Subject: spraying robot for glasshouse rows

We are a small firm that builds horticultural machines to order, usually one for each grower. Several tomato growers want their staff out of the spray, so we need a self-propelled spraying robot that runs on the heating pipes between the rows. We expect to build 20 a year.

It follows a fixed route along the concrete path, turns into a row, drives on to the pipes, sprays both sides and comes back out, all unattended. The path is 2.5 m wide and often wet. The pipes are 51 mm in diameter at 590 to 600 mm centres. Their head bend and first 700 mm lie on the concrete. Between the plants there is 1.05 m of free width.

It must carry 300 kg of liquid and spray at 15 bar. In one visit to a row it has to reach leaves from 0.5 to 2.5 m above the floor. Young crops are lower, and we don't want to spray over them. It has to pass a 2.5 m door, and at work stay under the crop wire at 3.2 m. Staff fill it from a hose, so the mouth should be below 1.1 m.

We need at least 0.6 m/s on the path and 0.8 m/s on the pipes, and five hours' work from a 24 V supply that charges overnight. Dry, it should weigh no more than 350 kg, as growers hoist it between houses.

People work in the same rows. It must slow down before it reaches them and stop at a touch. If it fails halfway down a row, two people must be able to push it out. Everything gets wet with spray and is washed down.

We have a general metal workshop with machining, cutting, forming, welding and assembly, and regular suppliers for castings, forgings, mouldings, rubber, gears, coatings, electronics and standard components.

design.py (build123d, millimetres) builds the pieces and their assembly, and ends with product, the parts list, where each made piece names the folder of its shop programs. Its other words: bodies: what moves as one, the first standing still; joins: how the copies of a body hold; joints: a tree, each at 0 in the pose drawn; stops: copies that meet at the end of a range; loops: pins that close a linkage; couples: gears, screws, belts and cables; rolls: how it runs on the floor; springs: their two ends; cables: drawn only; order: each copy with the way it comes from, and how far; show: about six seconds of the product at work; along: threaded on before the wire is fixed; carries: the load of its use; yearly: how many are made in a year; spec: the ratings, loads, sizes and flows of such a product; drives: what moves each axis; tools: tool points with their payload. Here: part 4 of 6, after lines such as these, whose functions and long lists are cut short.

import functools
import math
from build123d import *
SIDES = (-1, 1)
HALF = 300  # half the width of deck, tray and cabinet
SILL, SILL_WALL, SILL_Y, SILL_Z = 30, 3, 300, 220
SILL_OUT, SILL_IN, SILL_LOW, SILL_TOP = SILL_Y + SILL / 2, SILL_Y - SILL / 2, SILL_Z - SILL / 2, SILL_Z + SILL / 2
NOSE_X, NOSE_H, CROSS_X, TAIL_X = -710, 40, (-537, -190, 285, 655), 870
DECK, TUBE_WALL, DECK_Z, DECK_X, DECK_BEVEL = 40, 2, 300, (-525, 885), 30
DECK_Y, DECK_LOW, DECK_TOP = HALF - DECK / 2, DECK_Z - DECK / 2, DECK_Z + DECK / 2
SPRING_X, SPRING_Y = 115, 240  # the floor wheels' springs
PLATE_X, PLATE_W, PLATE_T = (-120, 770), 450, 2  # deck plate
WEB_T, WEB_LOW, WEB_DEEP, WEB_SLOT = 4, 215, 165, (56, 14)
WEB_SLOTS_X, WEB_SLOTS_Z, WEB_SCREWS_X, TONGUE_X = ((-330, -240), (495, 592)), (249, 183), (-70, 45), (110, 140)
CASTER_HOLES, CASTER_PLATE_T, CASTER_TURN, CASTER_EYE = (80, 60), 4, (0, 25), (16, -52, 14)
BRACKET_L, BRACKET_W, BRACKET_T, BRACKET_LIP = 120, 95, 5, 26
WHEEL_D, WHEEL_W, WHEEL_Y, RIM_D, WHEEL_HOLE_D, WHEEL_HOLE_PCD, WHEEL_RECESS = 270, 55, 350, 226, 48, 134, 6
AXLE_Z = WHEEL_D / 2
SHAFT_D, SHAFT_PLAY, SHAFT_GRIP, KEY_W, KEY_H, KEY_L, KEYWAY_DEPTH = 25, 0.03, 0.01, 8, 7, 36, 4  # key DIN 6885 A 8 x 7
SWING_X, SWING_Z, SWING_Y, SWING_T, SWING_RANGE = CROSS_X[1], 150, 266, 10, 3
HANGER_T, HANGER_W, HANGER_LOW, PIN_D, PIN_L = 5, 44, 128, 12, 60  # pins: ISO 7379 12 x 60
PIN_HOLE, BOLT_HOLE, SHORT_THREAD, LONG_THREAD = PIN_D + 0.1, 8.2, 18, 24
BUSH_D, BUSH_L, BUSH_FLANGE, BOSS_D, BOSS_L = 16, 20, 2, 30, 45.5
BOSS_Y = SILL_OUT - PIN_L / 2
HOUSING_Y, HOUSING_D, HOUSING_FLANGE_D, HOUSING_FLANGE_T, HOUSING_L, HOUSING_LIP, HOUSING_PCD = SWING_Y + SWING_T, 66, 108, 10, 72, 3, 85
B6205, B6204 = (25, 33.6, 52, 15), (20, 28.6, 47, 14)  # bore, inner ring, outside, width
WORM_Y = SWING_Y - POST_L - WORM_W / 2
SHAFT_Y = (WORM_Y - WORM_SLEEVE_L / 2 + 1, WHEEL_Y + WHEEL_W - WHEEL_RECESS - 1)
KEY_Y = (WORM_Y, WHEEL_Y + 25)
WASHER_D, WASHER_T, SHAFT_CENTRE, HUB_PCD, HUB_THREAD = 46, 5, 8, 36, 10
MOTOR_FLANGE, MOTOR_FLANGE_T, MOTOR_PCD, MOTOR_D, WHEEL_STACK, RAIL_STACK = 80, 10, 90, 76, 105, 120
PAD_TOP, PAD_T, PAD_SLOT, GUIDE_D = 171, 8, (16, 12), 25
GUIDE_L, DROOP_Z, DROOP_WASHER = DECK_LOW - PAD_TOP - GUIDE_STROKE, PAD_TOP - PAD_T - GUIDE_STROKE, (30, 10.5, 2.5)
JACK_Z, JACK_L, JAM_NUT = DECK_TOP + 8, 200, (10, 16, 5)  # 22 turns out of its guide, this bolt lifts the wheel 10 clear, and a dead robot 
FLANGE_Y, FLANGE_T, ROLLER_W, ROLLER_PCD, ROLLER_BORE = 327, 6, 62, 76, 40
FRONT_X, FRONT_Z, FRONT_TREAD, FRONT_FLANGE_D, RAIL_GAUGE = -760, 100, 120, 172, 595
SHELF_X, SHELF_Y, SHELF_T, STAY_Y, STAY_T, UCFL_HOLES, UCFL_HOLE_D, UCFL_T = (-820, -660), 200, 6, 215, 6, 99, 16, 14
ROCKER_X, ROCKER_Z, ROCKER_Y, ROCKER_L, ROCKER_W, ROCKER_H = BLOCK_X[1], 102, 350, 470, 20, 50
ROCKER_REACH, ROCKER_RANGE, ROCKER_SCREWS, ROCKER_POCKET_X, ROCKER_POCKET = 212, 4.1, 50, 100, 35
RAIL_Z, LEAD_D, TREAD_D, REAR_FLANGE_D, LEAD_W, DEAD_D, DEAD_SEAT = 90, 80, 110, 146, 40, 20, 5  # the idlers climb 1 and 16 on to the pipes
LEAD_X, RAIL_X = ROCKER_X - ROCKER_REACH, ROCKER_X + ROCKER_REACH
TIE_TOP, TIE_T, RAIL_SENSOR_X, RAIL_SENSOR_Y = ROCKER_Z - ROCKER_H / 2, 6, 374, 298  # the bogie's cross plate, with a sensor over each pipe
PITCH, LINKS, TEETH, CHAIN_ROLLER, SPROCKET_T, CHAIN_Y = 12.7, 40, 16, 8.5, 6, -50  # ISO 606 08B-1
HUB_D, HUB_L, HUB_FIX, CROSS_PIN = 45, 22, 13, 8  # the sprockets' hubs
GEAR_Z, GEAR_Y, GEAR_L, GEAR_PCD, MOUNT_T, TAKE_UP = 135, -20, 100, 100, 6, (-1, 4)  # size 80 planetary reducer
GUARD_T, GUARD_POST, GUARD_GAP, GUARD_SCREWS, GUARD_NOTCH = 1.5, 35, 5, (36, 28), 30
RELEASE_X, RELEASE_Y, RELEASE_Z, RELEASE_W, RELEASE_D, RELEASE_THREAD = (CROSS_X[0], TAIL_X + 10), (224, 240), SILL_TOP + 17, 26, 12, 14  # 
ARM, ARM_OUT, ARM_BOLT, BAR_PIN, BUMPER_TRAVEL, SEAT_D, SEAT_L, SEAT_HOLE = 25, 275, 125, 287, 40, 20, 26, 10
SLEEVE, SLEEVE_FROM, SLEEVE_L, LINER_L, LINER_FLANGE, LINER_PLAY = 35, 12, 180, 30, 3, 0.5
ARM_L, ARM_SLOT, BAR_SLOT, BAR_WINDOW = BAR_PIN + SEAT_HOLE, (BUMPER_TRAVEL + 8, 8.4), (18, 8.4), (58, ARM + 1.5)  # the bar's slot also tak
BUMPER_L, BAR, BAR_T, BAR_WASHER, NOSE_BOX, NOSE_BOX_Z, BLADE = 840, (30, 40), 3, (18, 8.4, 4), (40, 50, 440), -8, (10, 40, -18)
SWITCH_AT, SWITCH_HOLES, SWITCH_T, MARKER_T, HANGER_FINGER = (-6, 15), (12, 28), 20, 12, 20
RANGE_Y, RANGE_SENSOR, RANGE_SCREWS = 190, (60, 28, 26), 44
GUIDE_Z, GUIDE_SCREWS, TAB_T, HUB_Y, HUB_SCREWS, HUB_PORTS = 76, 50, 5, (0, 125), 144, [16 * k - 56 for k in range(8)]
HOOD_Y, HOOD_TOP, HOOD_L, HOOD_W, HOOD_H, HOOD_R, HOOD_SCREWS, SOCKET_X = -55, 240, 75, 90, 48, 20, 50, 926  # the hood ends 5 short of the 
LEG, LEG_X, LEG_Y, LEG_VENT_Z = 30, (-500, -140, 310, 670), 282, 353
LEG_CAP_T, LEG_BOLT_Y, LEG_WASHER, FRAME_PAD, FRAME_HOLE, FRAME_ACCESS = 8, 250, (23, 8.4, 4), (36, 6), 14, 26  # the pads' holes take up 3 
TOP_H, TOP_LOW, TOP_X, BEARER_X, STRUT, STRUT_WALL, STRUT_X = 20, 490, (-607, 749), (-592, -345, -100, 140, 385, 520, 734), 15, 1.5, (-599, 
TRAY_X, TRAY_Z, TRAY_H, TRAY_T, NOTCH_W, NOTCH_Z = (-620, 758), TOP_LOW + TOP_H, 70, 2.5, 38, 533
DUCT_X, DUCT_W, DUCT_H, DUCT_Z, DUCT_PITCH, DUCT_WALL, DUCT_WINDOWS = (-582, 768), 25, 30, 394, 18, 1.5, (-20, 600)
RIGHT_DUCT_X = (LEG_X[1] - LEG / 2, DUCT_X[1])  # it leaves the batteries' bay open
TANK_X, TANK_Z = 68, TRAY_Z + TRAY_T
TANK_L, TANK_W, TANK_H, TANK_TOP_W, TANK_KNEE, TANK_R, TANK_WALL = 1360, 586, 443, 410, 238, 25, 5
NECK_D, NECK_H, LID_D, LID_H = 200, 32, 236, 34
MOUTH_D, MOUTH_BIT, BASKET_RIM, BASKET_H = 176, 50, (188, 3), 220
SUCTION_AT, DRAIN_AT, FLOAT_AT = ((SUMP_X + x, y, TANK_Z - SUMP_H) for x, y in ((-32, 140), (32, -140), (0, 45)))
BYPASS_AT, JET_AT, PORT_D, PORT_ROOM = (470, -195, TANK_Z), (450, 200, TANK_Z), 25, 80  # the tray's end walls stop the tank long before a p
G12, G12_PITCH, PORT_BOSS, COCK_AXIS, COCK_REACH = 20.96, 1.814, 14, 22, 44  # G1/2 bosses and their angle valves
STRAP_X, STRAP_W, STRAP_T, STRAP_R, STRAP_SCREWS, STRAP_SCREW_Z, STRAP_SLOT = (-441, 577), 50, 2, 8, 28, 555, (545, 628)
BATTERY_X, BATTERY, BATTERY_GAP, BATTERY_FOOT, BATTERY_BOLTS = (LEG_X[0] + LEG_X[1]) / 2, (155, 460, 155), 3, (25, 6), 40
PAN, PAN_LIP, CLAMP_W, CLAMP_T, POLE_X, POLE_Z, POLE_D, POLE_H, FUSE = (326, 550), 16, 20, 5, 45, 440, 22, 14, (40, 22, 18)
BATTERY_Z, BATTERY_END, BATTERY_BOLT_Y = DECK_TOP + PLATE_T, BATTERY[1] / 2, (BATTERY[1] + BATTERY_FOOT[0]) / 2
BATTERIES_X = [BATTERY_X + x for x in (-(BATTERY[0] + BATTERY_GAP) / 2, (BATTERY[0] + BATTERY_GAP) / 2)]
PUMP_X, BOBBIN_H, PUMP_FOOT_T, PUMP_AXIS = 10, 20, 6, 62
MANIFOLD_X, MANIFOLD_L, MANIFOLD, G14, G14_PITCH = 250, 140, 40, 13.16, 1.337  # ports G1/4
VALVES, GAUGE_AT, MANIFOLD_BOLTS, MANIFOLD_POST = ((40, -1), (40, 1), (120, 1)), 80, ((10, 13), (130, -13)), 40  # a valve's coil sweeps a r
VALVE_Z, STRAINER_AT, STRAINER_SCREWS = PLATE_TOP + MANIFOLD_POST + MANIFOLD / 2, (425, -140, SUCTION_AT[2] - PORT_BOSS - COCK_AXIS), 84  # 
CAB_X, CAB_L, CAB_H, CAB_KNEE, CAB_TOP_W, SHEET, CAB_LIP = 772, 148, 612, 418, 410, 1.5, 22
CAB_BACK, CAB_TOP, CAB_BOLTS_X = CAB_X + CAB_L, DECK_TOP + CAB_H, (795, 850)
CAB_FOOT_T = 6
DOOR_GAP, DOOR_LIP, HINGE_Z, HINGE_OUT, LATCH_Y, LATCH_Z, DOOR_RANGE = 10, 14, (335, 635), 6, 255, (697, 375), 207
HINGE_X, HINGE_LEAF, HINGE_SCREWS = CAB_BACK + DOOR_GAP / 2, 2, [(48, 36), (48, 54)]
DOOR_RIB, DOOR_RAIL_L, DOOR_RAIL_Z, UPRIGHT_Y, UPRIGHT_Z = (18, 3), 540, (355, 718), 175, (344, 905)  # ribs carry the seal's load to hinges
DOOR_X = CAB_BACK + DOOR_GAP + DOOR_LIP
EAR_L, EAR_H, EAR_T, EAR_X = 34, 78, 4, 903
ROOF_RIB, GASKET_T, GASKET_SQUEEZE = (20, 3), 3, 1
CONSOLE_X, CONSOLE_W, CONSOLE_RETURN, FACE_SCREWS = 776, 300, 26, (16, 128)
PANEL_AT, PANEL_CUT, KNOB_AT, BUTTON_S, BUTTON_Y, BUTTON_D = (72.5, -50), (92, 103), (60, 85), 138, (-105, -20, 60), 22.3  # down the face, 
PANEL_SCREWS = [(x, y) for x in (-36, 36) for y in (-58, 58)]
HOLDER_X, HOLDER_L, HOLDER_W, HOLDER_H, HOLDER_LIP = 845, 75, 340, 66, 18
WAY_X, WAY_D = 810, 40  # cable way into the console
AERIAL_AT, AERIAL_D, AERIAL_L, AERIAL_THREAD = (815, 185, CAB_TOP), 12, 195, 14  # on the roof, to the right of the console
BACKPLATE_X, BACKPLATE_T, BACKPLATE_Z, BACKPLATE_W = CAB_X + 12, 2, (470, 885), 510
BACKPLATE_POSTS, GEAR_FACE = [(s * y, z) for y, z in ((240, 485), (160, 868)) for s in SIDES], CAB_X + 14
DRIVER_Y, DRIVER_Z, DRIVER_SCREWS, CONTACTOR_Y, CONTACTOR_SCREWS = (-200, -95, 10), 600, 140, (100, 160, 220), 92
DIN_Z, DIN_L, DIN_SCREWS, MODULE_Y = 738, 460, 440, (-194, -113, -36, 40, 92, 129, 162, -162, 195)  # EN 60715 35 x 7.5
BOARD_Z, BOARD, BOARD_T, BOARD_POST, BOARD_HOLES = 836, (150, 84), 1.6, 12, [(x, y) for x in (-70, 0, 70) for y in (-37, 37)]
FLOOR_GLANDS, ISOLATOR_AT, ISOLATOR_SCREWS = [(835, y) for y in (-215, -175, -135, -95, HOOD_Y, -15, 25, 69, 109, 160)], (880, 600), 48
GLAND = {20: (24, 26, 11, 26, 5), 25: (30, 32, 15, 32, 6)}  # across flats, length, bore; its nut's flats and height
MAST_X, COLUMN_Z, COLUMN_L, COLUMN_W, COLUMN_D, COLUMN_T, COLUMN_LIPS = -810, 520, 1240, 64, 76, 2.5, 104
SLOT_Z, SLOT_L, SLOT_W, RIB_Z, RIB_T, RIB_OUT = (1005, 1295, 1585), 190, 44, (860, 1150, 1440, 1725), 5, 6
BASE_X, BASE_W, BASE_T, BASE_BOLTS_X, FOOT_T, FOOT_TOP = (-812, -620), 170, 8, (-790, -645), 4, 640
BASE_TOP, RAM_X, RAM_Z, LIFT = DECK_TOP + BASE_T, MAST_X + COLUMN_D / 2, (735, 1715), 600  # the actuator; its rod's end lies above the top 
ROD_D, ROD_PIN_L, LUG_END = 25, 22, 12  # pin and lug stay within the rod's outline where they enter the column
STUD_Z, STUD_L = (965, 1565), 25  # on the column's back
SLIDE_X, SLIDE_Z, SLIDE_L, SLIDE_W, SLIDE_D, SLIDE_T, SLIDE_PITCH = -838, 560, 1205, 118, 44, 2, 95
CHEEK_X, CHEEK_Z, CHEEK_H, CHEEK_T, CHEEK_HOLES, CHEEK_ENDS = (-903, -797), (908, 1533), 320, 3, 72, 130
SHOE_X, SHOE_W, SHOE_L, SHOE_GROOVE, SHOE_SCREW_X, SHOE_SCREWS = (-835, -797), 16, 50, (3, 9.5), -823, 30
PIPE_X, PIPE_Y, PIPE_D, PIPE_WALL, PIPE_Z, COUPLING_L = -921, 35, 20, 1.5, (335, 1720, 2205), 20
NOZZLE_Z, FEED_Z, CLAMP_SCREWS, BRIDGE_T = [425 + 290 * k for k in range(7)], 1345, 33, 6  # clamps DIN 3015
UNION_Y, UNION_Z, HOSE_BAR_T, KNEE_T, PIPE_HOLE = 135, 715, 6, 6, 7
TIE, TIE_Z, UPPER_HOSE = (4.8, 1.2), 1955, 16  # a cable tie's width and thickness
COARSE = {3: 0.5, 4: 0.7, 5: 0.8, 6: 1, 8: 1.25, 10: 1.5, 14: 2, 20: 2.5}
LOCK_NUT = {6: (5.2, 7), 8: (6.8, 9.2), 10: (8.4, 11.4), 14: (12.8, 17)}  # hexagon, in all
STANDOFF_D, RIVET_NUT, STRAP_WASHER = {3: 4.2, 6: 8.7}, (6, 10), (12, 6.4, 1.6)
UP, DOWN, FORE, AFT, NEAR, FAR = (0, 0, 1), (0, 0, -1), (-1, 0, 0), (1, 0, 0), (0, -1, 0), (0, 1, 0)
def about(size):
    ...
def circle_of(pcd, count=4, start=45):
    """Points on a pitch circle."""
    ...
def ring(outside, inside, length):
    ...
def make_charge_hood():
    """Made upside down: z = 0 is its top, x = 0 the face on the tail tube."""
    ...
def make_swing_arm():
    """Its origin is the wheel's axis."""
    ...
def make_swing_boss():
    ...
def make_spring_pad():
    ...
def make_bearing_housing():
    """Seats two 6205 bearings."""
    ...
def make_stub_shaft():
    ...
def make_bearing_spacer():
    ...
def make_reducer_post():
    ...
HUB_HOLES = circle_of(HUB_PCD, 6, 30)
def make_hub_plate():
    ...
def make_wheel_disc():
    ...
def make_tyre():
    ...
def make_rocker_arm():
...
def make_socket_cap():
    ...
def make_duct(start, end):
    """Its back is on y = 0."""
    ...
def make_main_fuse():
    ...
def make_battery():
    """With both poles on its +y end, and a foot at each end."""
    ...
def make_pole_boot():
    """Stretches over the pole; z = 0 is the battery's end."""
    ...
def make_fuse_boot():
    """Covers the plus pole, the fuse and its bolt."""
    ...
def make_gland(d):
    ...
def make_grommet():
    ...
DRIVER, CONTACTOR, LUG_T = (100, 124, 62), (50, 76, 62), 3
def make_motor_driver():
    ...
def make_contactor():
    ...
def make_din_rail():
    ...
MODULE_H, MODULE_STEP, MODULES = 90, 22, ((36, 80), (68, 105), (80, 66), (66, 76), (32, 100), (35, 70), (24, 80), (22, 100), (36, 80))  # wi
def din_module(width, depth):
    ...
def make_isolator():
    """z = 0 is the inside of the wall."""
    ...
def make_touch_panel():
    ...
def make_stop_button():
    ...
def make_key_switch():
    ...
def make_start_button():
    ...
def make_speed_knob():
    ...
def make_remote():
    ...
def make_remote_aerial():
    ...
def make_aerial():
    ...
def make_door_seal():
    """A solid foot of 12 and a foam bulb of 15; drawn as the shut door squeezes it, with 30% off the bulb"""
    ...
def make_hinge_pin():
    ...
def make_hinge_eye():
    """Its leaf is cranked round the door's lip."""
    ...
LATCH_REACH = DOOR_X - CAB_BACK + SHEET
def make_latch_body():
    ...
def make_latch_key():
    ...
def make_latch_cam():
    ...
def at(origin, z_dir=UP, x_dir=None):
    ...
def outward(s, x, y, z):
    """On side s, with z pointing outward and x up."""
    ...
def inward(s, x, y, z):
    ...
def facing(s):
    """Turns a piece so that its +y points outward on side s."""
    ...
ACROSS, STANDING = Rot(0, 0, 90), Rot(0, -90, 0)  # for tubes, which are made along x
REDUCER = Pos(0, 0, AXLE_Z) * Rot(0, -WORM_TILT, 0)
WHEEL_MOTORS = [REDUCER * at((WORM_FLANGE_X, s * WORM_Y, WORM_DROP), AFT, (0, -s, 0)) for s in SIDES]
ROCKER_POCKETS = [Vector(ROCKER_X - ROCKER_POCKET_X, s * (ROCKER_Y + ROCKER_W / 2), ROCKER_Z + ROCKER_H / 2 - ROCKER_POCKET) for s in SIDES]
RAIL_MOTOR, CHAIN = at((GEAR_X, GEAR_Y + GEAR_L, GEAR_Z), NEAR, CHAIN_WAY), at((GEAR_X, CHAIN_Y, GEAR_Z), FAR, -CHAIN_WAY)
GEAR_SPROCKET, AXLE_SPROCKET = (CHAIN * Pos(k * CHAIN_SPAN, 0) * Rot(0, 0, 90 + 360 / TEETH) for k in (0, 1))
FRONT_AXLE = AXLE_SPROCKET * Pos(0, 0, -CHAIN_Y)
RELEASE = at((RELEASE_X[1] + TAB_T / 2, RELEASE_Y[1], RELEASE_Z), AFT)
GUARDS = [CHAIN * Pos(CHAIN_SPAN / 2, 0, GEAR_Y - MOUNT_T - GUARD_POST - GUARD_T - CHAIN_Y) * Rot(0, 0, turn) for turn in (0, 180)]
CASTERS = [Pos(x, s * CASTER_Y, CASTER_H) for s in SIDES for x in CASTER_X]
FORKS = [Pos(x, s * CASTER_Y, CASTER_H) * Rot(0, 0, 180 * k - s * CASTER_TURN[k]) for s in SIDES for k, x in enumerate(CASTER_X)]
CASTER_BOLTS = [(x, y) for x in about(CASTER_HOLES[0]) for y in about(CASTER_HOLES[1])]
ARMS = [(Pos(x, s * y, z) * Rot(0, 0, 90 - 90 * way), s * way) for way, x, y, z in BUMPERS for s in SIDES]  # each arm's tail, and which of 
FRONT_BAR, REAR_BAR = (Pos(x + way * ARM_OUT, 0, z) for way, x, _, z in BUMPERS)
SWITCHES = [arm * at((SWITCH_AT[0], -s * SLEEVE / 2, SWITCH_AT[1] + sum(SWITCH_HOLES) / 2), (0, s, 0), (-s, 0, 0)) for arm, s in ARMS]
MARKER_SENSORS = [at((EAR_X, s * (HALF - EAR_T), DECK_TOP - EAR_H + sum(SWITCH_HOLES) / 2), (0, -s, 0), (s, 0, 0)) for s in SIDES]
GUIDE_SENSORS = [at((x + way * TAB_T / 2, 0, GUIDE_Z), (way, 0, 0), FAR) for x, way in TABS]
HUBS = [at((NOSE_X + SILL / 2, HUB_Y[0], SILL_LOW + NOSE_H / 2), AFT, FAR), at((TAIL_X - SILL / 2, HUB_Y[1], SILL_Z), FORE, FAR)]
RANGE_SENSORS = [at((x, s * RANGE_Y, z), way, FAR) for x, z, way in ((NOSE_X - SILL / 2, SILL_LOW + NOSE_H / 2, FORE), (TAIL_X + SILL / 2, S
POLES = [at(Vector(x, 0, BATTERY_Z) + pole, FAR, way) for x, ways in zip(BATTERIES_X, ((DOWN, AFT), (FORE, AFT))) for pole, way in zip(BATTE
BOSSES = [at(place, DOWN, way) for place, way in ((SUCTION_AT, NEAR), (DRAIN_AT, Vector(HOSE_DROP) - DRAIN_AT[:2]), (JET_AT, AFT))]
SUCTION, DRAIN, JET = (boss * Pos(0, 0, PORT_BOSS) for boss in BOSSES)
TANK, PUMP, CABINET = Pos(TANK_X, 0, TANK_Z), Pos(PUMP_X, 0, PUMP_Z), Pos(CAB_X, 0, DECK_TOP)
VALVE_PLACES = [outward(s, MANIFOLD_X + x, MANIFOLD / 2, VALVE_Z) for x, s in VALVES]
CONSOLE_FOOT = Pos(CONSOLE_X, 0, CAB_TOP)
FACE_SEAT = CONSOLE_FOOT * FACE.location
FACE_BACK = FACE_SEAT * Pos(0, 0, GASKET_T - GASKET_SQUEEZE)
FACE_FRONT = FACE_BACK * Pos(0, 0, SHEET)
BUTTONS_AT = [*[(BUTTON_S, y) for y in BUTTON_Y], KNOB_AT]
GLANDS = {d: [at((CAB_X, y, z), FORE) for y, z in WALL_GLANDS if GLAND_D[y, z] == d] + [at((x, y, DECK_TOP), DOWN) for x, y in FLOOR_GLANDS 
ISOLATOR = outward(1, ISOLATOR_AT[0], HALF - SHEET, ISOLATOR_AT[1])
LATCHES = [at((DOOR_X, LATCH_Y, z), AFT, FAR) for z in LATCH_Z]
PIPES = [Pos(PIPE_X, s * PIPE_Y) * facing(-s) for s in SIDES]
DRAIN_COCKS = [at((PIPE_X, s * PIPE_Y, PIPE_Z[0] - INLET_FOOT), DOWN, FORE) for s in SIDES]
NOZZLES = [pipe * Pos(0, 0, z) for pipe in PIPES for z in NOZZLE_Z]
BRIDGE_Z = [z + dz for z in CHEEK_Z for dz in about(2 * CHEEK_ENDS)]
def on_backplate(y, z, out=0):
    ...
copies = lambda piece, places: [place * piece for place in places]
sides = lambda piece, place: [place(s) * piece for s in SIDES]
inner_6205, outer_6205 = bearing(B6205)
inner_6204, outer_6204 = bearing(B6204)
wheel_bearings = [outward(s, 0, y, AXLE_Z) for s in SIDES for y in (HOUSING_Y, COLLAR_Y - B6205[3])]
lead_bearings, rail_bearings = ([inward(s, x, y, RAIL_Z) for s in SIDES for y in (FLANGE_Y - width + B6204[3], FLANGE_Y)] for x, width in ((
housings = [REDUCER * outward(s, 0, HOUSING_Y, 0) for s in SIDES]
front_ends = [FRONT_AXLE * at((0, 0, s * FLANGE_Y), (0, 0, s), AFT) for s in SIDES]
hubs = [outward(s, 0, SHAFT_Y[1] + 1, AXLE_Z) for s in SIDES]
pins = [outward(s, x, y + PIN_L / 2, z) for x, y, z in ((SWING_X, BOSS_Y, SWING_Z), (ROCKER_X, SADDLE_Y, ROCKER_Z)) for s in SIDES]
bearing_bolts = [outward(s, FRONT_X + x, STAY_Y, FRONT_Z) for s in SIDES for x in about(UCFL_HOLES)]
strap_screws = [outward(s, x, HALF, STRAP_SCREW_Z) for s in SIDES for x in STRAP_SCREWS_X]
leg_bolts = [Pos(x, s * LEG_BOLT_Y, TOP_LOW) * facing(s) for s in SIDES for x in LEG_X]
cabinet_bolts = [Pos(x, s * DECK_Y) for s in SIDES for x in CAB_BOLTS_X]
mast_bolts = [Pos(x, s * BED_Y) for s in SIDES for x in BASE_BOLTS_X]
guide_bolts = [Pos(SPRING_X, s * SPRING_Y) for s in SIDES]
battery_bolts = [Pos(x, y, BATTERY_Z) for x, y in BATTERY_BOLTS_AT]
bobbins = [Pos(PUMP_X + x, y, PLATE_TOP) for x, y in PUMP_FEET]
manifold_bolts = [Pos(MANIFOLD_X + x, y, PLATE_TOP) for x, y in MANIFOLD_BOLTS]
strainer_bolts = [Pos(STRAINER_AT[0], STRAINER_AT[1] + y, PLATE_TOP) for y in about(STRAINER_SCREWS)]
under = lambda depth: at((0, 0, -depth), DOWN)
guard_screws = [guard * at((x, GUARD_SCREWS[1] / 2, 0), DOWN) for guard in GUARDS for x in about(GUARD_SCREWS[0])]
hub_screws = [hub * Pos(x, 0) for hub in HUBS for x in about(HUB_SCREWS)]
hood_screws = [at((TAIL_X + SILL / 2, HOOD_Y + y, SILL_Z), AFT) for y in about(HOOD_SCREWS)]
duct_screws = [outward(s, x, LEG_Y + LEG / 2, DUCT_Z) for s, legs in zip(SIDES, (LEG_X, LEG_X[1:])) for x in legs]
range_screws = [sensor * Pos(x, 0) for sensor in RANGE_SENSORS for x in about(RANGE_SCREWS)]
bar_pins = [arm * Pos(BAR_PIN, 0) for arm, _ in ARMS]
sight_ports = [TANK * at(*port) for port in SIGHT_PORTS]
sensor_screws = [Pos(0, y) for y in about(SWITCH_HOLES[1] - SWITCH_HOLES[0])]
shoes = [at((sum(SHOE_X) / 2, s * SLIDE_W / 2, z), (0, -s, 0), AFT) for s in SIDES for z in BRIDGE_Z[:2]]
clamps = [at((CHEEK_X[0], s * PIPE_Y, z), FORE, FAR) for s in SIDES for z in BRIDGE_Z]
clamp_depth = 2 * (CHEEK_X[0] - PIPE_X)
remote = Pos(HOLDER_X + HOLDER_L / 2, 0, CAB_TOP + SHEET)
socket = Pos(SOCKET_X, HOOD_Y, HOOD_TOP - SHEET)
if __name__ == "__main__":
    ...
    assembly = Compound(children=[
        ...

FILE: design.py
        *copies(make_hex_bolt(8, 16), [outward(s, x, SILL_IN, WEB_SLOTS_Z[0]) for s in SIDES for x in WEB_SCREWS_X]),  # Web bolt
        *copies(make_lock_nut(8), [inward(s, x, SILL_IN - WEB_T, WEB_SLOTS_Z[0]) for s in SIDES for x in WEB_SCREWS_X]),  # Web nut
        # casters
        *copies(make_caster_plate(), CASTERS),  # Caster plate

        *copies(make_caster_fork(), FORKS),  # Caster fork
        *copies(make_caster_wheel(), [fork * at(CASTER_HUB, FAR) for fork in FORKS]),  # Caster wheel
        *copies(make_caster_tyre(), [fork * at(CASTER_HUB, FAR) for fork in FORKS]),  # Caster tyre
        *copies(make_hex_bolt(8, 25), [caster * Pos(xy) * under(CASTER_PLATE_T) for caster in CASTERS for xy in CASTER_BOLTS]),  # Caster bolt
        *copies(make_lock_nut(8), [caster * Pos(*xy, BRACKET_T) for caster in CASTERS for xy in CASTER_BOLTS]),  # Caster nut
        # floor drives
        *sides(make_swing_arm(), lambda s: Pos(0, s * (SWING_Y + SWING_T / 2), AXLE_Z)),  # Swing arm
        *sides(make_swing_boss(), lambda s: outward(s, SWING_X, BOSS_Y - BOSS_L / 2, SWING_Z)),  # Swing boss
        *sides(make_spring_pad(), lambda s: Pos(SPRING_X, s * SPRING_Y, PAD_TOP - PAD_T)),  # Spring pad
        *copies(make_pivot_bush(), [way(s, SWING_X, BOSS_Y + y, SWING_Z) for s in SIDES for way, y in zip((inward, outward), about(BOSS_L))]),  # Swing bush
        *copies(make_shoulder_screw(PIN_D, PIN_L), pins),  # Pivot pin
        *copies(make_lock_nut(10), [pin * under(PIN_L) for pin in pins]),  # Pivot nut
        *sides(make_wheel_spring(), lambda s: Pos(SPRING_X, s * SPRING_Y, PAD_TOP)),  # Wheel spring
        *copies(make_hex_bolt(10, JACK_L), [bolt * Pos(0, 0, JACK_Z) for bolt in guide_bolts]),  # Guide bolt
        *copies(make_thin_nut(*JAM_NUT), [bolt * Pos(0, 0, z) for z in (DECK_TOP, DROOP_Z - DROOP_WASHER[2] - JAM_NUT[2]) for bolt in guide_bolts]),  # Jam nut
        *copies(ring(*DROOP_WASHER), [bolt * at((0, 0, DROOP_Z), DOWN) for bolt in guide_bolts]),  # Droop washer
        *copies(make_thin_nut(*JAM_NUT[:2], LOCK_NUT[10][0]), [bolt * at((0, 0, DROOP_Z - DROOP_WASHER[2] - JAM_NUT[2]), DOWN) for bolt in guide_bolts]),  # Droop nut
        *copies(make_bearing_housing(), housings),  # Bearing housing
        *copies(make_cap_screw(8, 55), [housing * Pos(*xy, HOUSING_FLANGE_T) for housing in housings for xy in circle_of(HOUSING_PCD)]),  # Housing screw
        *copies(make_reducer_post(), [housing * Pos(xy) * under(SWING_T) for housing in housings for xy in circle_of(HOUSING_PCD)]),  # Reducer post
        *copies(inner_6205, wheel_bearings),  # Wheel bearing inner
        *copies(outer_6205, wheel_bearings),  # Wheel bearing outer
        *sides(make_stub_shaft(), lambda s: outward(s, 0, SHAFT_Y[0], AXLE_Z)),  # Stub shaft
        *sides(make_bearing_spacer(), lambda s: outward(s, 0, HOUSING_Y + B6205[3], AXLE_Z)),  # Bearing spacer
        *sides(make_circlip(), lambda s: inward(s, 0, HOUSING_Y, AXLE_Z)),  # Circlip
        *copies(make_key(), [outward(s, 0, y, AXLE_Z + SHAFT_D / 2 - KEYWAY_DEPTH) for s in SIDES for y in KEY_Y]),  # Key
        *sides(make_wheel_disc(), lambda s: outward(s, 0, WHEEL_Y, AXLE_Z)),  # Wheel disc
        *sides(make_tyre(), lambda s: outward(s, 0, WHEEL_Y, AXLE_Z)),  # Tyre
        *copies(make_hub_plate(), hubs),  # Hub plate
        *copies(make_cap_screw(4, 12), [hub * Pos(*xy, WASHER_T) for hub in hubs for xy in HUB_HOLES]),  # Wheel screw
        *copies(make_hex_bolt(10, 25), [hub * Pos(0, 0, WASHER_T) for hub in hubs]),  # End bolt
        *sides(make_worm_case(), lambda s: REDUCER * Pos(0, s * WORM_Y) * Rot(180, 0, 0)),  # Worm case
        *sides(make_worm_wheel(), lambda s: outward(s, 0, WORM_Y, AXLE_Z)),  # Worm wheel
        *copies(make_worm(), WHEEL_MOTORS),  # Worm
        *copies(make_motor(WHEEL_STACK), WHEEL_MOTORS),  # Wheel motor
        *copies(make_rotor(WHEEL_STACK), WHEEL_MOTORS),  # Wheel rotor
        *copies(make_cap_screw(6, 20), [motor * Pos(xy) * under(MOTOR_FLANGE_T) for motor in (*WHEEL_MOTORS, RAIL_MOTOR) for xy in circle_of(MOTOR_PCD)]),  # Motor screw
        # bogie
        *sides(make_rocker_arm(), lambda s: Pos(ROCKER_X, s * (ROCKER_Y + ROCKER_W / 2), ROCKER_Z) * facing(-s)),  # Rocker arm
        *sides(make_pivot_bush(), lambda s: outward(s, ROCKER_X, ROCKER_Y + ROCKER_W, ROCKER_Z)),  # Rocker bush
        *copies(make_rocker_spring(), map(Pos, ROCKER_POCKETS)),  # Rocker spring
        *copies(make_bogie_axle(), [at((x, 0, RAIL_Z), FAR) for x in (LEAD_X, RAIL_X)]),  # Bogie axle
        *copies(make_button_screw(10, 35), [outward(s, x, ROCKER_Y + ROCKER_W, RAIL_Z) for s in SIDES for x in (LEAD_X, RAIL_X)]),  # Axle screw
        *copies(make_axle_spacer(), [outward(s, x, FLANGE_Y, RAIL_Z) for s in SIDES for x in (LEAD_X, RAIL_X)]),  # Axle spacer
        inward(-1, LEAD_X, FLANGE_Y - LEAD_W, RAIL_Z) * make_lead_spacer(),  # Lead spacer-1
        *sides(make_lead_roller(), lambda s: outward(s, LEAD_X, FLANGE_Y - LEAD_W, RAIL_Z)),  # Lead roller
        *copies(inner_6204, lead_bearings),  # Lead bearing inner
        *copies(outer_6204, lead_bearings),  # Lead bearing outer
        inward(-1, RAIL_X, FLANGE_Y - ROLLER_W, RAIL_Z) * make_rear_spacer(),  # Rear spacer-1
        *sides(make_rail_roller(), lambda s: outward(s, RAIL_X, FLANGE_Y - ROLLER_W, RAIL_Z)),  # Rail roller
        *sides(make_rear_flange(), lambda s: outward(s, RAIL_X, FLANGE_Y, RAIL_Z)),  # Rear flange
        *copies(make_cap_screw(6, 20), [outward(s, RAIL_X, FLANGE_Y + FLANGE_T, RAIL_Z) * Pos(xy) for s in SIDES for xy in circle_of(ROLLER_PCD)]),  # Roller screw
        *copies(inner_6204, rail_bearings),  # Rail bearing inner
        *copies(outer_6204, rail_bearings),  # Rail bearing outer
        Pos(ROCKER_X, 0, TIE_TOP - TIE_T) * make_tie_plate(),  # Tie plate-1
        *copies(make_hex_bolt(8, 20), [Pos(ROCKER_X + x, s * (ROCKER_Y + ROCKER_W / 2), TIE_TOP) * under(TIE_T) for s in SIDES for x in about(2 * ROCKER_SCREWS)]),  # Tie bolt
        *sides(make_rail_sensor(), lambda s: Pos(RAIL_SENSOR_X, s * RAIL_SENSOR_Y, RAIL_SENSOR_Z[0])),  # Rail sensor
        *copies(make_thin_nut(18, 24, 4), [Pos(RAIL_SENSOR_X, s * RAIL_SENSOR_Y, z) for z in (TIE_TOP, TIE_TOP - TIE_T - 4) for s in SIDES]),  # Sensor nut
        # front axle and rail drive
        FRONT_AXLE * make_front_axle(),  # Front axle-1
        AXLE_SPROCKET * make_axle_sprocket(),  # Axle sprocket-1
        AXLE_SPROCKET * at((-HUB_D / 2, 0, HUB_FIX), AFT) * make_spring_pin(HUB_D),  # Cross pin-1
        RAIL_MOTOR * make_planet_case(),  # Planet case-1
        RAIL_MOTOR * make_sun_shaft(),  # Sun shaft-1
        GEAR_SPROCKET * at((0, 0, GEAR_Y + GEAR_L - CHAIN_Y), DOWN, AFT) * make_planet_carrier(),  # Planet carrier-1
        *copies(make_hex_bolt(6, 16), [RAIL_MOTOR * Pos(*xy, GEAR_L + MOUNT_T) for xy in circle_of(GEAR_PCD)]),  # Gear bolt
        RAIL_MOTOR * make_rail_motor(),  # Rail motor-1
        RAIL_MOTOR * make_rotor(RAIL_STACK),  # Rail rotor-1
        RELEASE * make_release_knob(),  # Release knob-1
        RELEASE * under(TAB_T) * make_thin_nut(RELEASE_D, 17, 4),  # Release nut-1
        GEAR_SPROCKET * make_gear_sprocket(),  # Gear sprocket-1
        GEAR_SPROCKET * at((HUB_D / 2, 0, HUB_FIX), AFT) * make_set_screw(10),  # Set screw-1
        CHAIN * make_chain(),  # Chain-1
        *copies(make_chain_guard(), GUARDS),  # Chain guard
        *copies(make_guard_post(), [screw * Pos(0, 0, -GUARD_T - GUARD_POST) for screw in guard_screws]),  # Guard post
        *copies(make_button_screw(5, 10), guard_screws),  # Guard screw
        *sides(make_flange_bearing(), lambda s: at((FRONT_X, s * (STAY_Y + STAY_T), FRONT_Z), (0, s, 0), AFT)),  # Flange bearing
        *sides(make_bearing_insert(), lambda s: outward(s, FRONT_X, STAY_Y + STAY_T, FRONT_Z)),  # Bearing insert
        *sides(make_set_screw(6), lambda s: Pos(FRONT_X, s * (STAY_Y + STAY_T + INSERT_SCREW_Z), FRONT_Z + SHAFT_D / 2 + 6)),  # Insert screw
        *copies(make_hex_bolt(14, 40), [bolt * Pos(0, 0, STAY_T + UCFL_T) for bolt in bearing_bolts]),  # Bearing bolt
        *copies(make_lock_nut(14), [bolt * under(0) for bolt in bearing_bolts]),  # Bearing nut
        *copies(make_key(), [end * Pos(SHAFT_D / 2 - KEYWAY_DEPTH, 0, -ROLLER_W / 2) for end in front_ends]),  # Roller key
        *copies(make_front_roller(), [end * Pos(0, 0, -ROLLER_W) for end in front_ends]),  # Front roller
        *copies(make_roller_tyre(), [end * Pos(0, 0, -ROLLER_W) for end in front_ends]),  # Roller tyre
        *copies(make_front_flange(), front_ends),  # Front flange
        *copies(make_flange_screw(), [end * Pos(*xy, FLANGE_T) for end in front_ends for xy in circle_of(ROLLER_PCD)]),  # Flange screw
        *copies(make_button_screw(8, 25), [end * Pos(0, 0, FLANGE_T) for end in front_ends]),  # Centre screw
        # bumpers and low sensors
        *copies(make_sleeve_liner(), [arm * at((x, 0, 0), way, FAR) for x, way in ((SLEEVE_FROM, FORE), (SLEEVE_FROM + SLEEVE_L, AFT)) for arm, _ in ARMS]),  # Sleeve liner
        *copies(make_bumper_arm(), [arm * Pos(ARM_L / 2, 0) for arm, _ in ARMS]),  # Bumper arm
        FRONT_BAR * Pos(-NOSE_BOX[0] / 2, 0, NOSE_BOX_Z) * ACROSS * make_front_bar(),  # Front bar-1
        FRONT_BAR * Pos(-NOSE_BOX[0] - BLADE[0] / 2, 0, BLADE[2]) * ACROSS * make_front_blade(),  # Front blade-1
        REAR_BAR * ACROSS * make_rear_bar(),  # Rear bar-1
        *sides(make_bar_cap(), lambda s: REAR_BAR * Pos(BAR[0] / 2, s * (BUMPER_L - TUBE_WALL) / 2)),  # Bar cap
        *copies(make_spring_seat(), [arm * at((*place, 0), way, x) for place, way, x in (((ARM_BOLT - SEAT_HOLE, 0), AFT, UP), ((ARM_L, 0), FORE, FAR)) for arm, _ in ARMS]),  # Spring seat
        *copies(make_bumper_spring(), [arm * at((ARM_L - SEAT_L, 0, 0), FORE) for arm, _ in ARMS]),  # Bumper spring
        *copies(make_spring_pin(NOSE_BOX[1]), [pin * Pos(0, 0, NOSE_BOX_Z - NOSE_BOX[1] / 2) for pin in bar_pins[:2]]),  # Front pin
        *copies(make_spring_pin(BAR[1]), [pin * Pos(0, 0, -BAR[1] / 2) for pin in bar_pins[2:]]),  # Rear pin
        *copies(ring(*BAR_WASHER), [pin * at((0, 0, s * ARM / 2), (0, 0, s)) for pin in bar_pins[2:] for s in SIDES]),  # Bar washer
        *copies(make_shoulder_screw(8, SLEEVE + HANGER_T), [arm * outward(s, ARM_BOLT, SLEEVE / 2, 0) for arm, s in ARMS]),  # Bumper bolt
        *copies(make_lock_nut(6), [arm * outward(-s, ARM_BOLT, SLEEVE / 2 + HANGER_T, 0) for arm, s in ARMS]),  # Bumper nut
        *copies(make_flat_sensor(SWITCH_T), SWITCHES),  # Bumper switch
        *copies(make_cap_screw(4, 25), [switch * screw * Pos(0, 0, SWITCH_T) for switch in SWITCHES for screw in sensor_screws]),  # Switch screw
        *copies(make_flat_sensor(MARKER_T), MARKER_SENSORS),  # Marker sensor
        *copies(make_cap_screw(4, 16), [sensor * screw * Pos(0, 0, MARKER_T) for sensor in MARKER_SENSORS for screw in sensor_screws]),  # Sensor screw
        *copies(make_range_sensor(), RANGE_SENSORS),  # Range sensor
        *copies(make_cap_screw(4, 35), [screw * Pos(0, 0, RANGE_SENSOR[2]) for screw in range_screws]),  # Range screw
        *copies(make_guide_sensor(), GUIDE_SENSORS),  # Guide sensor
        *copies(make_cap_screw(5, 35), [sensor * Pos(x, 0, 30) for sensor in GUIDE_SENSORS for x in about(GUIDE_SCREWS)]),  # Guide screw
        *copies(make_sensor_hub(), HUBS),  # Sensor hub
        *copies(make_cap_screw(4, 25), [screw * Pos(0, 0, 16) for screw in hub_screws]),  # Hub screw
        at((TAIL_X + SILL / 2, HOOD_Y, HOOD_TOP), DOWN, AFT) * make_charge_hood(),  # Charge hood-1
        *copies(make_button_screw(4, 8), [screw * Pos(0, 0, SHEET) for screw in hood_screws]),  # Hood screw
        socket * make_charge_socket(),  # Charge socket-1
        socket * make_socket_cap(),  # Socket cap-1
        *copies(make_button_screw(5, 10), [socket * Pos(0, y, SHEET) for y in about(HOOD_SCREWS)]),  # Socket screw
        # batteries and pump set
        *copies(make_battery(), [Pos(x, 0, BATTERY_Z) for x in BATTERIES_X]),  # Battery
        *copies(make_hex_bolt(6, 16), [bolt * Pos(0, 0, BATTERY_FOOT[1]) for bolt in battery_bolts]),  # Battery bolt
        *copies(make_clinch_nut(6), [bolt * under(PLATE_T) for bolt in battery_bolts]),  # Battery nut
        POLES[3] * Pos(0, 0, POLE_H) * make_main_fuse(),  # Main fuse-1
        POLES[3] * Pos(0, 0, POLE_H + FUSE[2]) * make_hex_bolt(8, 30),  # Fuse bolt-1
        POLES[3] * make_fuse_boot(),  # Fuse boot-1
        *copies(make_hex_bolt(8, 12), [pole * Pos(0, 0, POLE_H) for pole in POLES[:3]]),  # Pole bolt
        *copies(make_pole_boot(), POLES[:3]),  # Pole boot
        *copies(make_pump_bobbin(), bobbins),  # Pump bobbin
        PUMP * make_pump_motor(),  # Pump motor-1
        PUMP * make_pump_case(),  # Pump case-1
        PUMP * make_pump_cover(),  # Pump cover-1
        PUMP * make_pump_head(),  # Pump head-1
        *copies(make_cap_screw(6, 20), [PUMP * at((x, -47, z), FAR) for x, z in CASE_SCREWS]),  # Case screw
        *copies(make_hex_bolt(6, 12), [PUMP * at((x, -185, z), NEAR) for x, z in COVER_BOLTS]),  # Cover bolt
        *copies(make_cap_screw(8, 80), [PUMP * at((168, y, z), AFT) for y, z in HEAD_SCREWS]),  # Head screw
        *copies(make_cap_screw(6, 12), [bobbin * Pos(0, 0, BOBBIN_H + PUMP_FOOT_T) for bobbin in bobbins]),  # Pump screw
        Pos(MANIFOLD_X, 0, VALVE_Z) * make_manifold(),  # Manifold-1
        *copies(make_manifold_post(), manifold_bolts),  # Manifold post
        *copies(make_cap_screw(6, 90), [bolt * Pos(0, 0, MANIFOLD_POST + MANIFOLD) for bolt in manifold_bolts]),  # Manifold screw
        Pos(STRAINER_AT) * make_strainer(),  # Strainer-1
        Pos(STRAINER_AT) * at((0, BOWL_Y, 0), NEAR) * make_strainer_bowl(),  # Strainer bowl-1
        *copies(make_hex_bolt(6, 16), [bolt * Pos(0, 0, 5) for bolt in strainer_bolts]),  # Strainer bolt
        *copies(make_lock_nut(6), [bolt * under(PLATE_T) for bolt in bobbins + manifold_bolts + strainer_bolts]),  # Deck nut
        *copies(make_solenoid_valve(), VALVE_PLACES),  # Solenoid valve
        at((MANIFOLD_X, 0, VALVE_Z), FORE) * make_inlet_tail(),  # Inlet tail-1
        Pos(MANIFOLD_X + GAUGE_AT, 0, VALVE_Z + MANIFOLD / 2) * make_gauge(),  # Gauge-1
        # upper frame and tank
        *copies(make_frame_pad(), leg_bolts),  # Frame pad
        *copies(ring(*LEG_WASHER), [bolt * Pos(0, 0, FRAME_PAD[1]) for bolt in leg_bolts]),  # Leg washer
        *copies(make_hex_bolt(8, 20), [bolt * Pos(0, 0, FRAME_PAD[1] + LEG_WASHER[2]) for bolt in leg_bolts]),  # Leg screw
        *sides(make_top_rail(), lambda s: Pos(sum(TOP_X) / 2, s * LEG_Y, TOP_LOW + TOP_H / 2)),  # Top rail
        *copies(make_tube_plug(LEG, TOP_H, TUBE_WALL), [at((x, s * LEG_Y, TOP_LOW + TOP_H / 2), way, FAR) for s in SIDES for x, way in zip(TOP_X, (FORE, AFT))]),  # Rail plug
        *copies(make_bearer(), [Pos(x, 0, TOP_LOW + TOP_H / 2) * ACROSS for x in BEARER_X]),  # Bearer
        *copies(make_duct_strut(), [Pos(x, s * (LEG_Y + (LEG - STRUT) / 2), (TOP_LOW + DUCT_Z - DUCT_H / 2) / 2) * STANDING for s, xs in zip(SIDES, (STRUT_X, STRUT_X[1:])) for x in xs]),  # Duct strut
        Pos(STRAP_X[1], 0, TRAY_Z) * make_front_tray(),  # Front tray-1
        Pos(STRAP_X[1], 0, TRAY_Z) * make_rear_tray(),  # Rear tray-1
        *copies(make_clinch_nut(6), [screw * under(TRAY_T) for screw in strap_screws]),  # Tray nut
        Pos(0, -LEG_Y - LEG / 2, DUCT_Z) * make_duct(*DUCT_X),  # Duct-1
        Pos(0, LEG_Y + LEG / 2, DUCT_Z) * Rot(180, 0, 0) * make_duct(*RIGHT_DUCT_X),  # Right duct-1
        *copies(make_button_screw(4, 8), [screw * Pos(0, 0, DUCT_WALL) for screw in duct_screws]),  # Duct screw
        TANK * make_tank(),  # Tank-1
        TANK * Pos(0, 0, TANK_H) * make_filler_neck(),  # Filler neck-1
        TANK * Pos(0, 0, TANK_H + 4) * make_lid(),  # Lid-1
        TANK * Pos(0, 0, TANK_H + NECK_H - BASKET_RIM[1] - 0.5) * make_filler_basket(),  # Filler basket-1
        *copies(make_tank_port(), BOSSES),  # Tank port
        SUCTION * tank_valve(14),  # Suction valve-1
        SUCTION * make_tank_handle(),  # Suction handle-1
        DRAIN * tank_valve(16),  # Drain valve-1
        DRAIN * Rot(0, 0, 90) * make_tank_handle(),  # Drain handle-1
        at(BYPASS_AT, DOWN) * make_return_port(),  # Return port-1
        JET * make_stirring_jet(),  # Stirring jet-1
        at(FLOAT_AT, DOWN) * make_float_switch(),  # Float switch-1
        *copies(make_sight_grommet(), sight_ports),  # Sight grommet
        *copies(make_sight_elbow(), sight_ports),  # Sight elbow
        *copies(make_sight_nut(), [port * at((SIGHT_NUT_AT, 0, SIGHT_OUT), AFT, FAR) for port in sight_ports]),  # Sight nut
        *copies(make_strap(), [Pos(x, 0, TANK_Z) for x in STRAP_X]),  # Strap
        *copies(ring(*STRAP_WASHER), [screw * Pos(0, 0, STRAP_T) for screw in strap_screws]),  # Strap washer
        *copies(make_button_screw(6, 10), [screw * Pos(0, 0, STRAP_T + STRAP_WASHER[2]) for screw in strap_screws]),  # Strap screw
        # cabinet and console
        CABINET * make_cabinet_shell(),  # Cabinet shell-1
        CABINET * make_cabinet_front(),  # Cabinet front-1
        CABINET * make_cabinet_floor(),  # Cabinet floor-1
        *sides(make_cabinet_foot(), lambda s: CABINET * Pos(0, s * DECK_Y, SHEET)),  # Cabinet foot
        CABINET * Pos(CAB_L - SHEET, 0) * make_door_frame(),  # Door frame-1
        *sides(make_roof_rib(), lambda s: Pos(CAB_X, s * (CONSOLE_W - SHEET) / 2, CAB_TOP - SHEET)),  # Roof rib
        *sides(make_sensor_ear(), lambda s: Pos(EAR_X, s * (HALF - EAR_T / 2), DECK_TOP)),  # Sensor ear
        *copies(make_hex_bolt(8, 60), [bolt * Pos(0, 0, DECK_TOP + SHEET + CAB_FOOT_T) for bolt in cabinet_bolts]),  # Cabinet bolt
        *copies(make_lock_nut(8), [bolt * at((0, 0, DECK_LOW), DOWN) for bolt in cabinet_bolts]),  # Cabinet nut
        CABINET * Pos(CAB_L, 0) * make_door_seal(),  # Door seal-1
        at((DOOR_X, 0, DECK_TOP), FORE, NEAR) * make_door(),  # Door-1
        *copies(make_door_rail(), [at((DOOR_X - SHEET, 0, z), UP, FAR) for z in DOOR_RAIL_Z]),  # Door rail
        *sides(make_door_upright(), lambda s: at((DOOR_X - SHEET, s * UPRIGHT_Y, 0), NEAR, UP)),  # Door upright
        *copies(make_hinge_pin(), [Pos(HINGE_X, -HALF - HINGE_OUT, z) for z in HINGE_Z]),  # Hinge pin
        *copies(make_hinge_eye(), [Pos(HINGE_X, -HALF - HINGE_OUT, z) for z in HINGE_Z]),  # Hinge eye

        *copies(make_clinch_nut(4), [at((DOOR_X - SHEET, y, z), FORE) for y, z in HINGE_HOLES]),  # Hinge nut
        *copies(make_button_screw(4, 8), [at((DOOR_X + HINGE_LEAF, y, z), AFT) for y, z in HINGE_HOLES]),  # Hinge screw
        *copies(make_latch_body(), LATCHES),  # Latch body
        *copies(make_latch_key(), LATCHES),  # Latch key
        *copies(make_thin_nut(19, 24, 4), [latch * under(SHEET) for latch in LATCHES]),  # Latch nut
        *copies(make_latch_cam(), [latch * Pos(0, 0, -LATCH_REACH - 3) for latch in LATCHES]),  # Latch cam
        *copies(make_button_screw(4, 6), [latch * under(LATCH_REACH + 3) for latch in LATCHES]),  # Latch screw
        *sides(make_console_side(), lambda s: CONSOLE_FOOT * Pos(0, s * (CONSOLE_W - SHEET) / 2)),  # Console side
        CONSOLE_FOOT * make_console_back(),  # Console back-1
        CONSOLE_FOOT * make_console_throat(),  # Console throat-1
        *copies(make_clinch_nut(4), [FACE_SEAT * Pos(xy) * under(SHEET) for xy in FACE_SCREWS_AT]),  # Console nut
        FACE_BACK * Pos(0, 0, -GASKET_T) * make_console_gasket(),  # Console gasket-1
        FACE_BACK * make_console_face(),  # Console face-1
        *copies(make_button_screw(4, 8), [FACE_FRONT * Pos(xy) for xy in FACE_SCREWS_AT]),  # Face screw
        FACE_FRONT * Pos(PANEL_AT) * make_touch_panel(),  # Touch panel-1
        *copies(make_button_screw(4, 8), [FACE_BACK * Pos(PANEL_AT) * Pos(xy) * under(0) for xy in PANEL_SCREWS]),  # Panel screw
        FACE_FRONT * Pos(BUTTONS_AT[0]) * make_key_switch(),  # Key switch-1
        FACE_FRONT * Pos(BUTTONS_AT[1]) * make_stop_button(),  # Stop button-1
        FACE_FRONT * Pos(BUTTONS_AT[2]) * make_start_button(),  # Start button-1
        FACE_FRONT * Pos(BUTTONS_AT[3]) * make_speed_knob(),  # Speed knob-1
        *copies(make_thin_nut(22, 26, 5), [FACE_BACK * Pos(xy) * under(0) for xy in BUTTONS_AT]),  # Button nut
        Pos(HOLDER_X, 0, CAB_TOP) * make_remote_holder(),  # Remote holder-1
        remote * make_remote(),  # Remote-1
        remote * make_remote_aerial(),  # Remote aerial-1
        Pos(AERIAL_AT) * make_aerial(),  # Aerial-1
        Pos(AERIAL_AT) * under(SHEET) * make_thin_nut(AERIAL_D, 17, 4),  # Aerial nut-1
        Pos(WAY_X, 0, CAB_TOP) * make_grommet(),  # Grommet-1
        *copies(make_gland(20), GLANDS[20]),  # Gland
        *copies(make_gland(25), GLANDS[25]),  # Power gland
        *copies(make_thin_nut(20, *GLAND[20][3:]), [gland * under(SHEET) for gland in GLANDS[20]]),  # Gland nut
        *copies(make_thin_nut(25, *GLAND[25][3:]), [gland * under(SHEET) for gland in GLANDS[25]]),  # Power gland nut
        ISOLATOR * make_isolator(),  # Isolator-1
        *copies(make_button_screw(4, 8), [ISOLATOR * Pos(x, 0, SHEET) for x in about(ISOLATOR_SCREWS)]),  # Isolator screw
        *copies(ring(STANDOFF_D[6], 6, BACKPLATE_X - CAB_X), [at((CAB_X, y, z), AFT) for y, z in BACKPLATE_POSTS]),  # Plate standoff
        Pos(BACKPLATE_X, 0, BACKPLATE_Z[0]) * make_backplate(),  # Backplate-1
        *copies(make_button_screw(6, 10), [on_backplate(y, z) for y, z in BACKPLATE_POSTS]),  # Backplate screw
        *copies(make_clinch_nut(4), [on_backplate(y, z) * under(BACKPLATE_T) for y, z in GEAR_SCREWS]),  # Backplate nut
        *copies(make_motor_driver(), [on_backplate(y, DRIVER_Z) for y in DRIVER_Y]),  # Motor driver
        *copies(make_contactor(), [on_backplate(y, DRIVER_Z) for y in CONTACTOR_Y]),  # Contactor
        on_backplate(0, DIN_Z) * make_din_rail(),  # DIN rail-1
        *copies(make_button_screw(4, 8), [on_backplate(y, z, 1 if z == DIN_Z else LUG_T) for y, z in GEAR_SCREWS]),  # Switchgear screw
        on_backplate(MODULE_Y[0], DIN_Z) * din_module(*MODULES[0]),  # Lift driver-1
        on_backplate(MODULE_Y[1], DIN_Z) * din_module(*MODULES[1]),  # Safety relay-1
        on_backplate(MODULE_Y[2], DIN_Z) * din_module(*MODULES[2]),  # Terminal block-1
        on_backplate(MODULE_Y[3], DIN_Z) * din_module(*MODULES[3]),  # Fuse block-1
        on_backplate(MODULE_Y[4], DIN_Z) * din_module(*MODULES[4]),  # Converter-1
        on_backplate(MODULE_Y[5], DIN_Z) * din_module(*MODULES[5]),  # Radio receiver-1
        on_backplate(MODULE_Y[6], DIN_Z) * din_module(*MODULES[6]),  # Precharge relay-1
        on_backplate(MODULE_Y[7], DIN_Z) * din_module(*MODULES[7]),  # Brake relay-1
        on_backplate(MODULE_Y[8], DIN_Z) * din_module(*MODULES[8]),  # Charge relay-1
        *copies(ring(STANDOFF_D[3], 3, BOARD_POST), [on_backplate(y, z, -BACKPLATE_T) for y, z in BOARD_POSTS]),  # Board standoff
        on_backplate(0, BOARD_Z, BOARD_POST - BACKPLATE_T) * make_controller_board(),  # Controller board-1
        *copies(make_button_screw(3, 6), [on_backplate(y, z, BOARD_POST - BACKPLATE_T + BOARD_T) for y, z in BOARD_POSTS]),  # Board screw
        # mast
        Pos(sum(BASE_X) / 2, 0, DECK_TOP) * make_mast_base(),  # Mast base-1
        Pos(MAST_X, 0, BASE_TOP) * make_mast_foot(),  # Mast foot-1
        Pos(MAST_X + COLUMN_D + FOOT_T, 0, BASE_TOP) * make_mast_knee(),  # Mast knee-1
        Pos(MAST_X, 0, COLUMN_Z) * make_column(),  # Column-1
        *copies(make_column_rib(), [Pos(MAST_X, 0, z) for z in RIB_Z]),  # Column rib
        Pos(MAST_X + COLUMN_D, 0, UNION_Z) * make_hose_bar(),  # Hose bar-1
        *sides(make_hose_union(), lambda s: at((MAST_X + COLUMN_D, s * UNION_Y, UNION_Z), FORE)),  # Hose union
        *copies(make_hex_bolt(10, 65), [bolt * Pos(0, 0, BASE_TOP) for bolt in mast_bolts]),  # Mast bolt
        *copies(make_lock_nut(10), [bolt * at((0, 0, DECK_LOW), DOWN) for bolt in mast_bolts]),  # Mast nut
        Pos(RAM_X, 0, RAM_Z[0]) * make_lift_actuator(),  # Lift actuator-1
        Pos(RAM_X, 0, RAM_Z[0]) * make_lift_rod(),  # Lift rod-1
        outward(-1, RAM_X, COLUMN_W / 2, RAM_Z[0]) * make_hex_bolt(10, 80),  # Actuator bolt-1
        outward(1, RAM_X, COLUMN_W / 2, RAM_Z[0]) * make_lock_nut(10),  # Actuator nut-1
        inward(-1, RAM_X, ROD_PIN_L / 2, RAM_Z[1]) * make_spring_pin(ROD_PIN_L),  # Rod pin-1
        *copies(make_button_screw(8, STUD_L), [at((MAST_X + COLUMN_D - COLUMN_T, 0, z), FORE) for z in STUD_Z]),  # Column screw
        *copies(make_lock_nut(8), [at((MAST_X + COLUMN_D, 0, z), AFT) for z in STUD_Z]),  # Column nut
        # boom
        Pos(SLIDE_X, 0, SLIDE_Z) * make_slide(),  # Slide-1
        *copies(make_slide_cheek(), [Pos(sum(CHEEK_X) / 2, s * (SLIDE_W + CHEEK_T) / 2, z) for s in SIDES for z in CHEEK_Z]),  # Slide cheek
        *copies(make_clamp_bridge(), [Pos(CHEEK_X[0], 0, z) for z in BRIDGE_Z]),  # Clamp bridge
        Pos(RAM_X, 0, RAM_Z[1]) * make_ram_lug(),  # Ram lug-1
        *copies(make_guide_shoe(), shoes),  # Guide shoe
        *copies(make_button_screw(5, 16), [shoe * Pos(SHOE_HOLE_X, y) * under(CHEEK_T) for shoe in shoes for y in about(SHOE_SCREWS)]),  # Shoe screw
        *copies(make_clamp_half(), clamps),  # Clamp base
        *copies(make_clamp_half(), [clamp * at((0, 0, clamp_depth), DOWN, AFT) for clamp in clamps]),  # Clamp cap
        *copies(make_cap_screw(6, 45), [clamp * Pos(x, 0, clamp_depth) for clamp in clamps for x in about(CLAMP_SCREWS)]),  # Clamp screw
        *copies(make_lower_pipe(), [pipe * Pos(0, 0, PIPE_Z[0]) for pipe in PIPES]),  # Lower pipe
        *copies(make_pipe_plug(), [pipe * Pos(0, 0, PIPE_Z[1]) for pipe in PIPES]),  # Pipe plug
        *copies(make_upper_pipe(), [pipe * Pos(0, 0, PIPE_Z[1] + COUPLING_L) for pipe in PIPES]),  # Upper pipe
        *copies(make_nozzle_body(), NOZZLES),  # Nozzle body
        *copies(make_nozzle_cap(), NOZZLES),  # Nozzle cap
        *copies(make_drip_stop(), NOZZLES),  # Drip stop
        *copies(make_feed_valve(), [pipe * Pos(0, 0, FEED_Z) for pipe in PIPES]),  # Feed valve
        *copies(make_feed_handle(), [pipe * Pos(0, 0, FEED_Z) for pipe in PIPES]),  # Feed handle
        *copies(make_top_elbow(), [pipe * Pos(0, 0, PIPE_Z[2]) for pipe in PIPES]),  # Top elbow
        *sides(make_pipe_inlet(), lambda s: Pos(PIPE_X, s * PIPE_Y, PIPE_Z[0])),  # Pipe inlet
        *copies(make_drain_cock(), DRAIN_COCKS),  # Drain cock
        *copies(make_cock_lever(), DRAIN_COCKS),  # Cock lever
        *copies(make_hose_tie(), [pipe * Pos(0, 0, TIE_Z) for pipe in PIPES]),  # Hose tie
    ])


# ---------------------------------------------------------------- the product

GREY, RED, ZINC, STAINLESS, MAST = "#9ba7b4 paint", "#c4141c paint", "zinc steel", "stainless steel", "#b3ccd9 zinc steel"
STEEL, INOX, BLACK = "mild steel S235", "stainless steel 304", "#18181a plastic"


def made(material, finish, *names, **more):
    return {name: {"folder": name.lower().replace(" ", "_"), "material": material, "finish": finish, **more} for name in names}


def bought(what, finish, material, grams, **more):
    return {"bought": what, "finish": finish, "material": material, "grams": grams, **more}


def thread(d, start, way, length, male=False, pitch=None):
    return {"male": male, "d": d, "pitch": pitch or COARSE[d], "from": list(start), "to": list(Vector(start) + Vector(way) * length)}


def tail_thread():
    return [thread(G14, (0, 0, 0), DOWN, 9, True, G14_PITCH)]


def g12_thread():
    return [thread(G12, (0, 0, 0), DOWN, COCK_THREAD, True, G12_PITCH)]


# Screws in metal threads have medium thread locker, but for those with nylon-insert nuts, the jack bolts and those on the batteries
STANDARD = {
    "ISO4017 M6x12": ["Cover bolt"], "ISO4017 M6x16": ["Strainer bolt", "Gear bolt", "Battery bolt"], "ISO4017 M8x12": ["Pole bolt"], "ISO4017 M8x16": ["Web bolt"], "ISO4017 M8x20": ["Tie bolt", "Leg screw"],
    "ISO4017 M8x25": ["Caster bolt"], "ISO4017 M8x30": ["Fuse bolt"], "ISO4017 M8x60": ["Cabinet bolt"],
    "ISO4017 M10x25": ["End bolt"], "ISO4017 M10x65": ["Mast bolt"],
    "ISO4017 M10x80": ["Actuator bolt"], "ISO4017 M10x200": ["Guide bolt"], "ISO4017 M14x40": ["Bearing bolt"],
    "ISO4762 M4x16": ["Sensor screw"], "ISO4762 M4x25": ["Hub screw", "Switch screw"], "ISO4762 M4x35": ["Range screw"], "ISO4762 M5x35": ["Guide screw"],
    "ISO4762 M6x12": ["Pump screw"], "ISO4762 M6x20": ["Motor screw", "Case screw", "Roller screw"],
    "ISO4762 M6x90": ["Manifold screw"], "ISO4762 M8x55": ["Housing screw"], "ISO4762 M8x80": ["Head screw"],
    "ISO7380 M3x6": ["Board screw"], "ISO7380 M4x6": ["Latch screw"], "ISO7380 M4x8": ["Duct screw", "Hood screw", "Face screw", "Panel screw", "Hinge screw", "Isolator screw", "Switchgear screw"],
    "ISO7380 M5x10": ["Socket screw", "Guard screw"], "ISO7380 M5x16": ["Shoe screw"], "ISO7380 M6x10": ["Strap screw", "Backplate screw"],
    "ISO7380 M8x25": ["Centre screw", "Column screw"], "ISO7380 M10x35": ["Axle screw"],
    "ISO10642 M6x20": ["Flange screw"], "ISO4026 M6x10": ["Set screw"], "ISO4026 M6x6": ["Insert screw"], "ISO7089 M6": ["Strap washer"],
    "ISO7040 M6": ["Deck nut", "Bumper nut"], "ISO7040 M8": ["Web nut", "Caster nut", "Cabinet nut", "Column nut"],
    "ISO7040 M10": ["Pivot nut", "Mast nut", "Actuator nut"], "ISO7040 M14": ["Bearing nut"], "ISO4035 M10": ["Jam nut"], "ISO4032 M10": ["Droop nut"],
    "CLINCH M4": ["Backplate nut"], "CLINCH M6": ["Tray nut", "Battery nut"], "STANDOFF M3x12": ["Board standoff"],
    "BEARING 6205": ["Wheel bearing inner", "Wheel bearing outer"],
    "BEARING 6204": ["Lead bearing inner", "Lead bearing outer", "Rail bearing inner", "Rail bearing outer"]}  # all bearings are sealed, 2RS

CASTER = "swivel castor 125 mm, 200 kg, plate 100 x 80"
WORM_GEAR = "worm gearbox size 50, 60:1, hollow shaft 25, with lip seals"
PLANETARY = "planetary gearbox size 80, 20:1, sealed"
WHEEL_MOTOR = "brushless motor 24 V 400 W 3000 rpm with encoder and spring brake, IP65"
RAIL_DRIVE = "brushless motor 24 V 500 W 3000 rpm with encoder and spring brake with hand release lever, IP65"
RAM = "linear actuator 24 V 40 W, 600 stroke, 500 N, 30 mm/s, self-locking, with slotted rod end, wiper, Hall encoder and limit switches"
PLUNGER_PUMP = "plunger pump 12 L/min 20 bar: "
HAND_VALVE, DRAIN_COCK = "clamp-on branch for 20 mm pipe with plug cock", "drain cock G1/4 25 bar with lever"
UCFL, BUSH = "flange bearing unit UCFL205 with set screws", "flanged bronze bush 12 x 16 x 22"
LOCK, HINGE, CLAMP = "quarter-turn cam latch M19", "lift-off hinge 60 mm, stainless, one leaf to screw and one to weld", "pipe clamp DIN 3015 for 20 mm"
CHARGE, RADIO_REMOTE, STRAINER = "charging socket 24 V 50 A with pilot contact, plug switch and cap", "radio remote control", "suction strainer 1/2 inch, 50 mesh, on a foot"
TANK_VALVES = {"Suction": "angle plug valve G1/2 with 14 mm hose tail and FKM seals", "Drain": "angle plug valve G1/2 with 16 mm hose tail and FKM seals"}

PIECES = {
    **made(STEEL, GREY, "Cross tube", "Nose tube", "Tail tube", "Nose sill", "Front sill", "Middle sill", "Bogie sill", "Tail sill", "Gusset", "Front web", "Middle web", "Rear web",
           "Deck rail", "Joist", "Spring joist", "Mast bed", "Deck plate", "Battery pan", "Lifting block", "Block cap", "Saddle", "Caster bracket", "Caster back",
           "Swing hanger", "Axle shelf", "Axle stay", "Sensor tab", "Drain tab", "Cable stop", "Release tab", "Front hanger", "Rear hanger", "Bumper sleeve", "Swing boss", "Spring pad",
           "Tie plate", "Gear mount", "Chain guard", "Crush sleeve", "Battery clamp", "Leg", "Leg cap", "Frame pad", "Top rail", "Bearer", "Duct strut", "Front tray", "Rear tray"),
    **made(STEEL, GREY, "Spring guide", threads=[thread(10, (0, 0, 0), UP, LONG_THREAD)]),
    **made(STEEL, RED, "Rocker arm", "Bumper arm", "Front bar", "Front blade", "Rear bar", "Bar cap"),
    **made(STEEL, MAST, "Mast base", "Mast foot", "Mast knee", "Column", "Column rib", "Hose bar", "Slide", "Slide cheek", "Clamp bridge", "Ram lug"),
    **made(STEEL, ZINC, "Bearing housing", "Bearing spacer", "Axle spacer", "Lead spacer", "Rear spacer", "Reducer post", "Manifold post", "Rear flange", "Front flange", "Hub plate"),
    **made("structural steel S355", GREY, "Swing arm"),
    **made("steel C45", ZINC, "Stub shaft", "Front axle", "Lead roller", "Rail roller"),
    **made("hardened shaft steel", ZINC, "Bogie axle"),
    **made("spring steel", ZINC, "Wheel spring"),
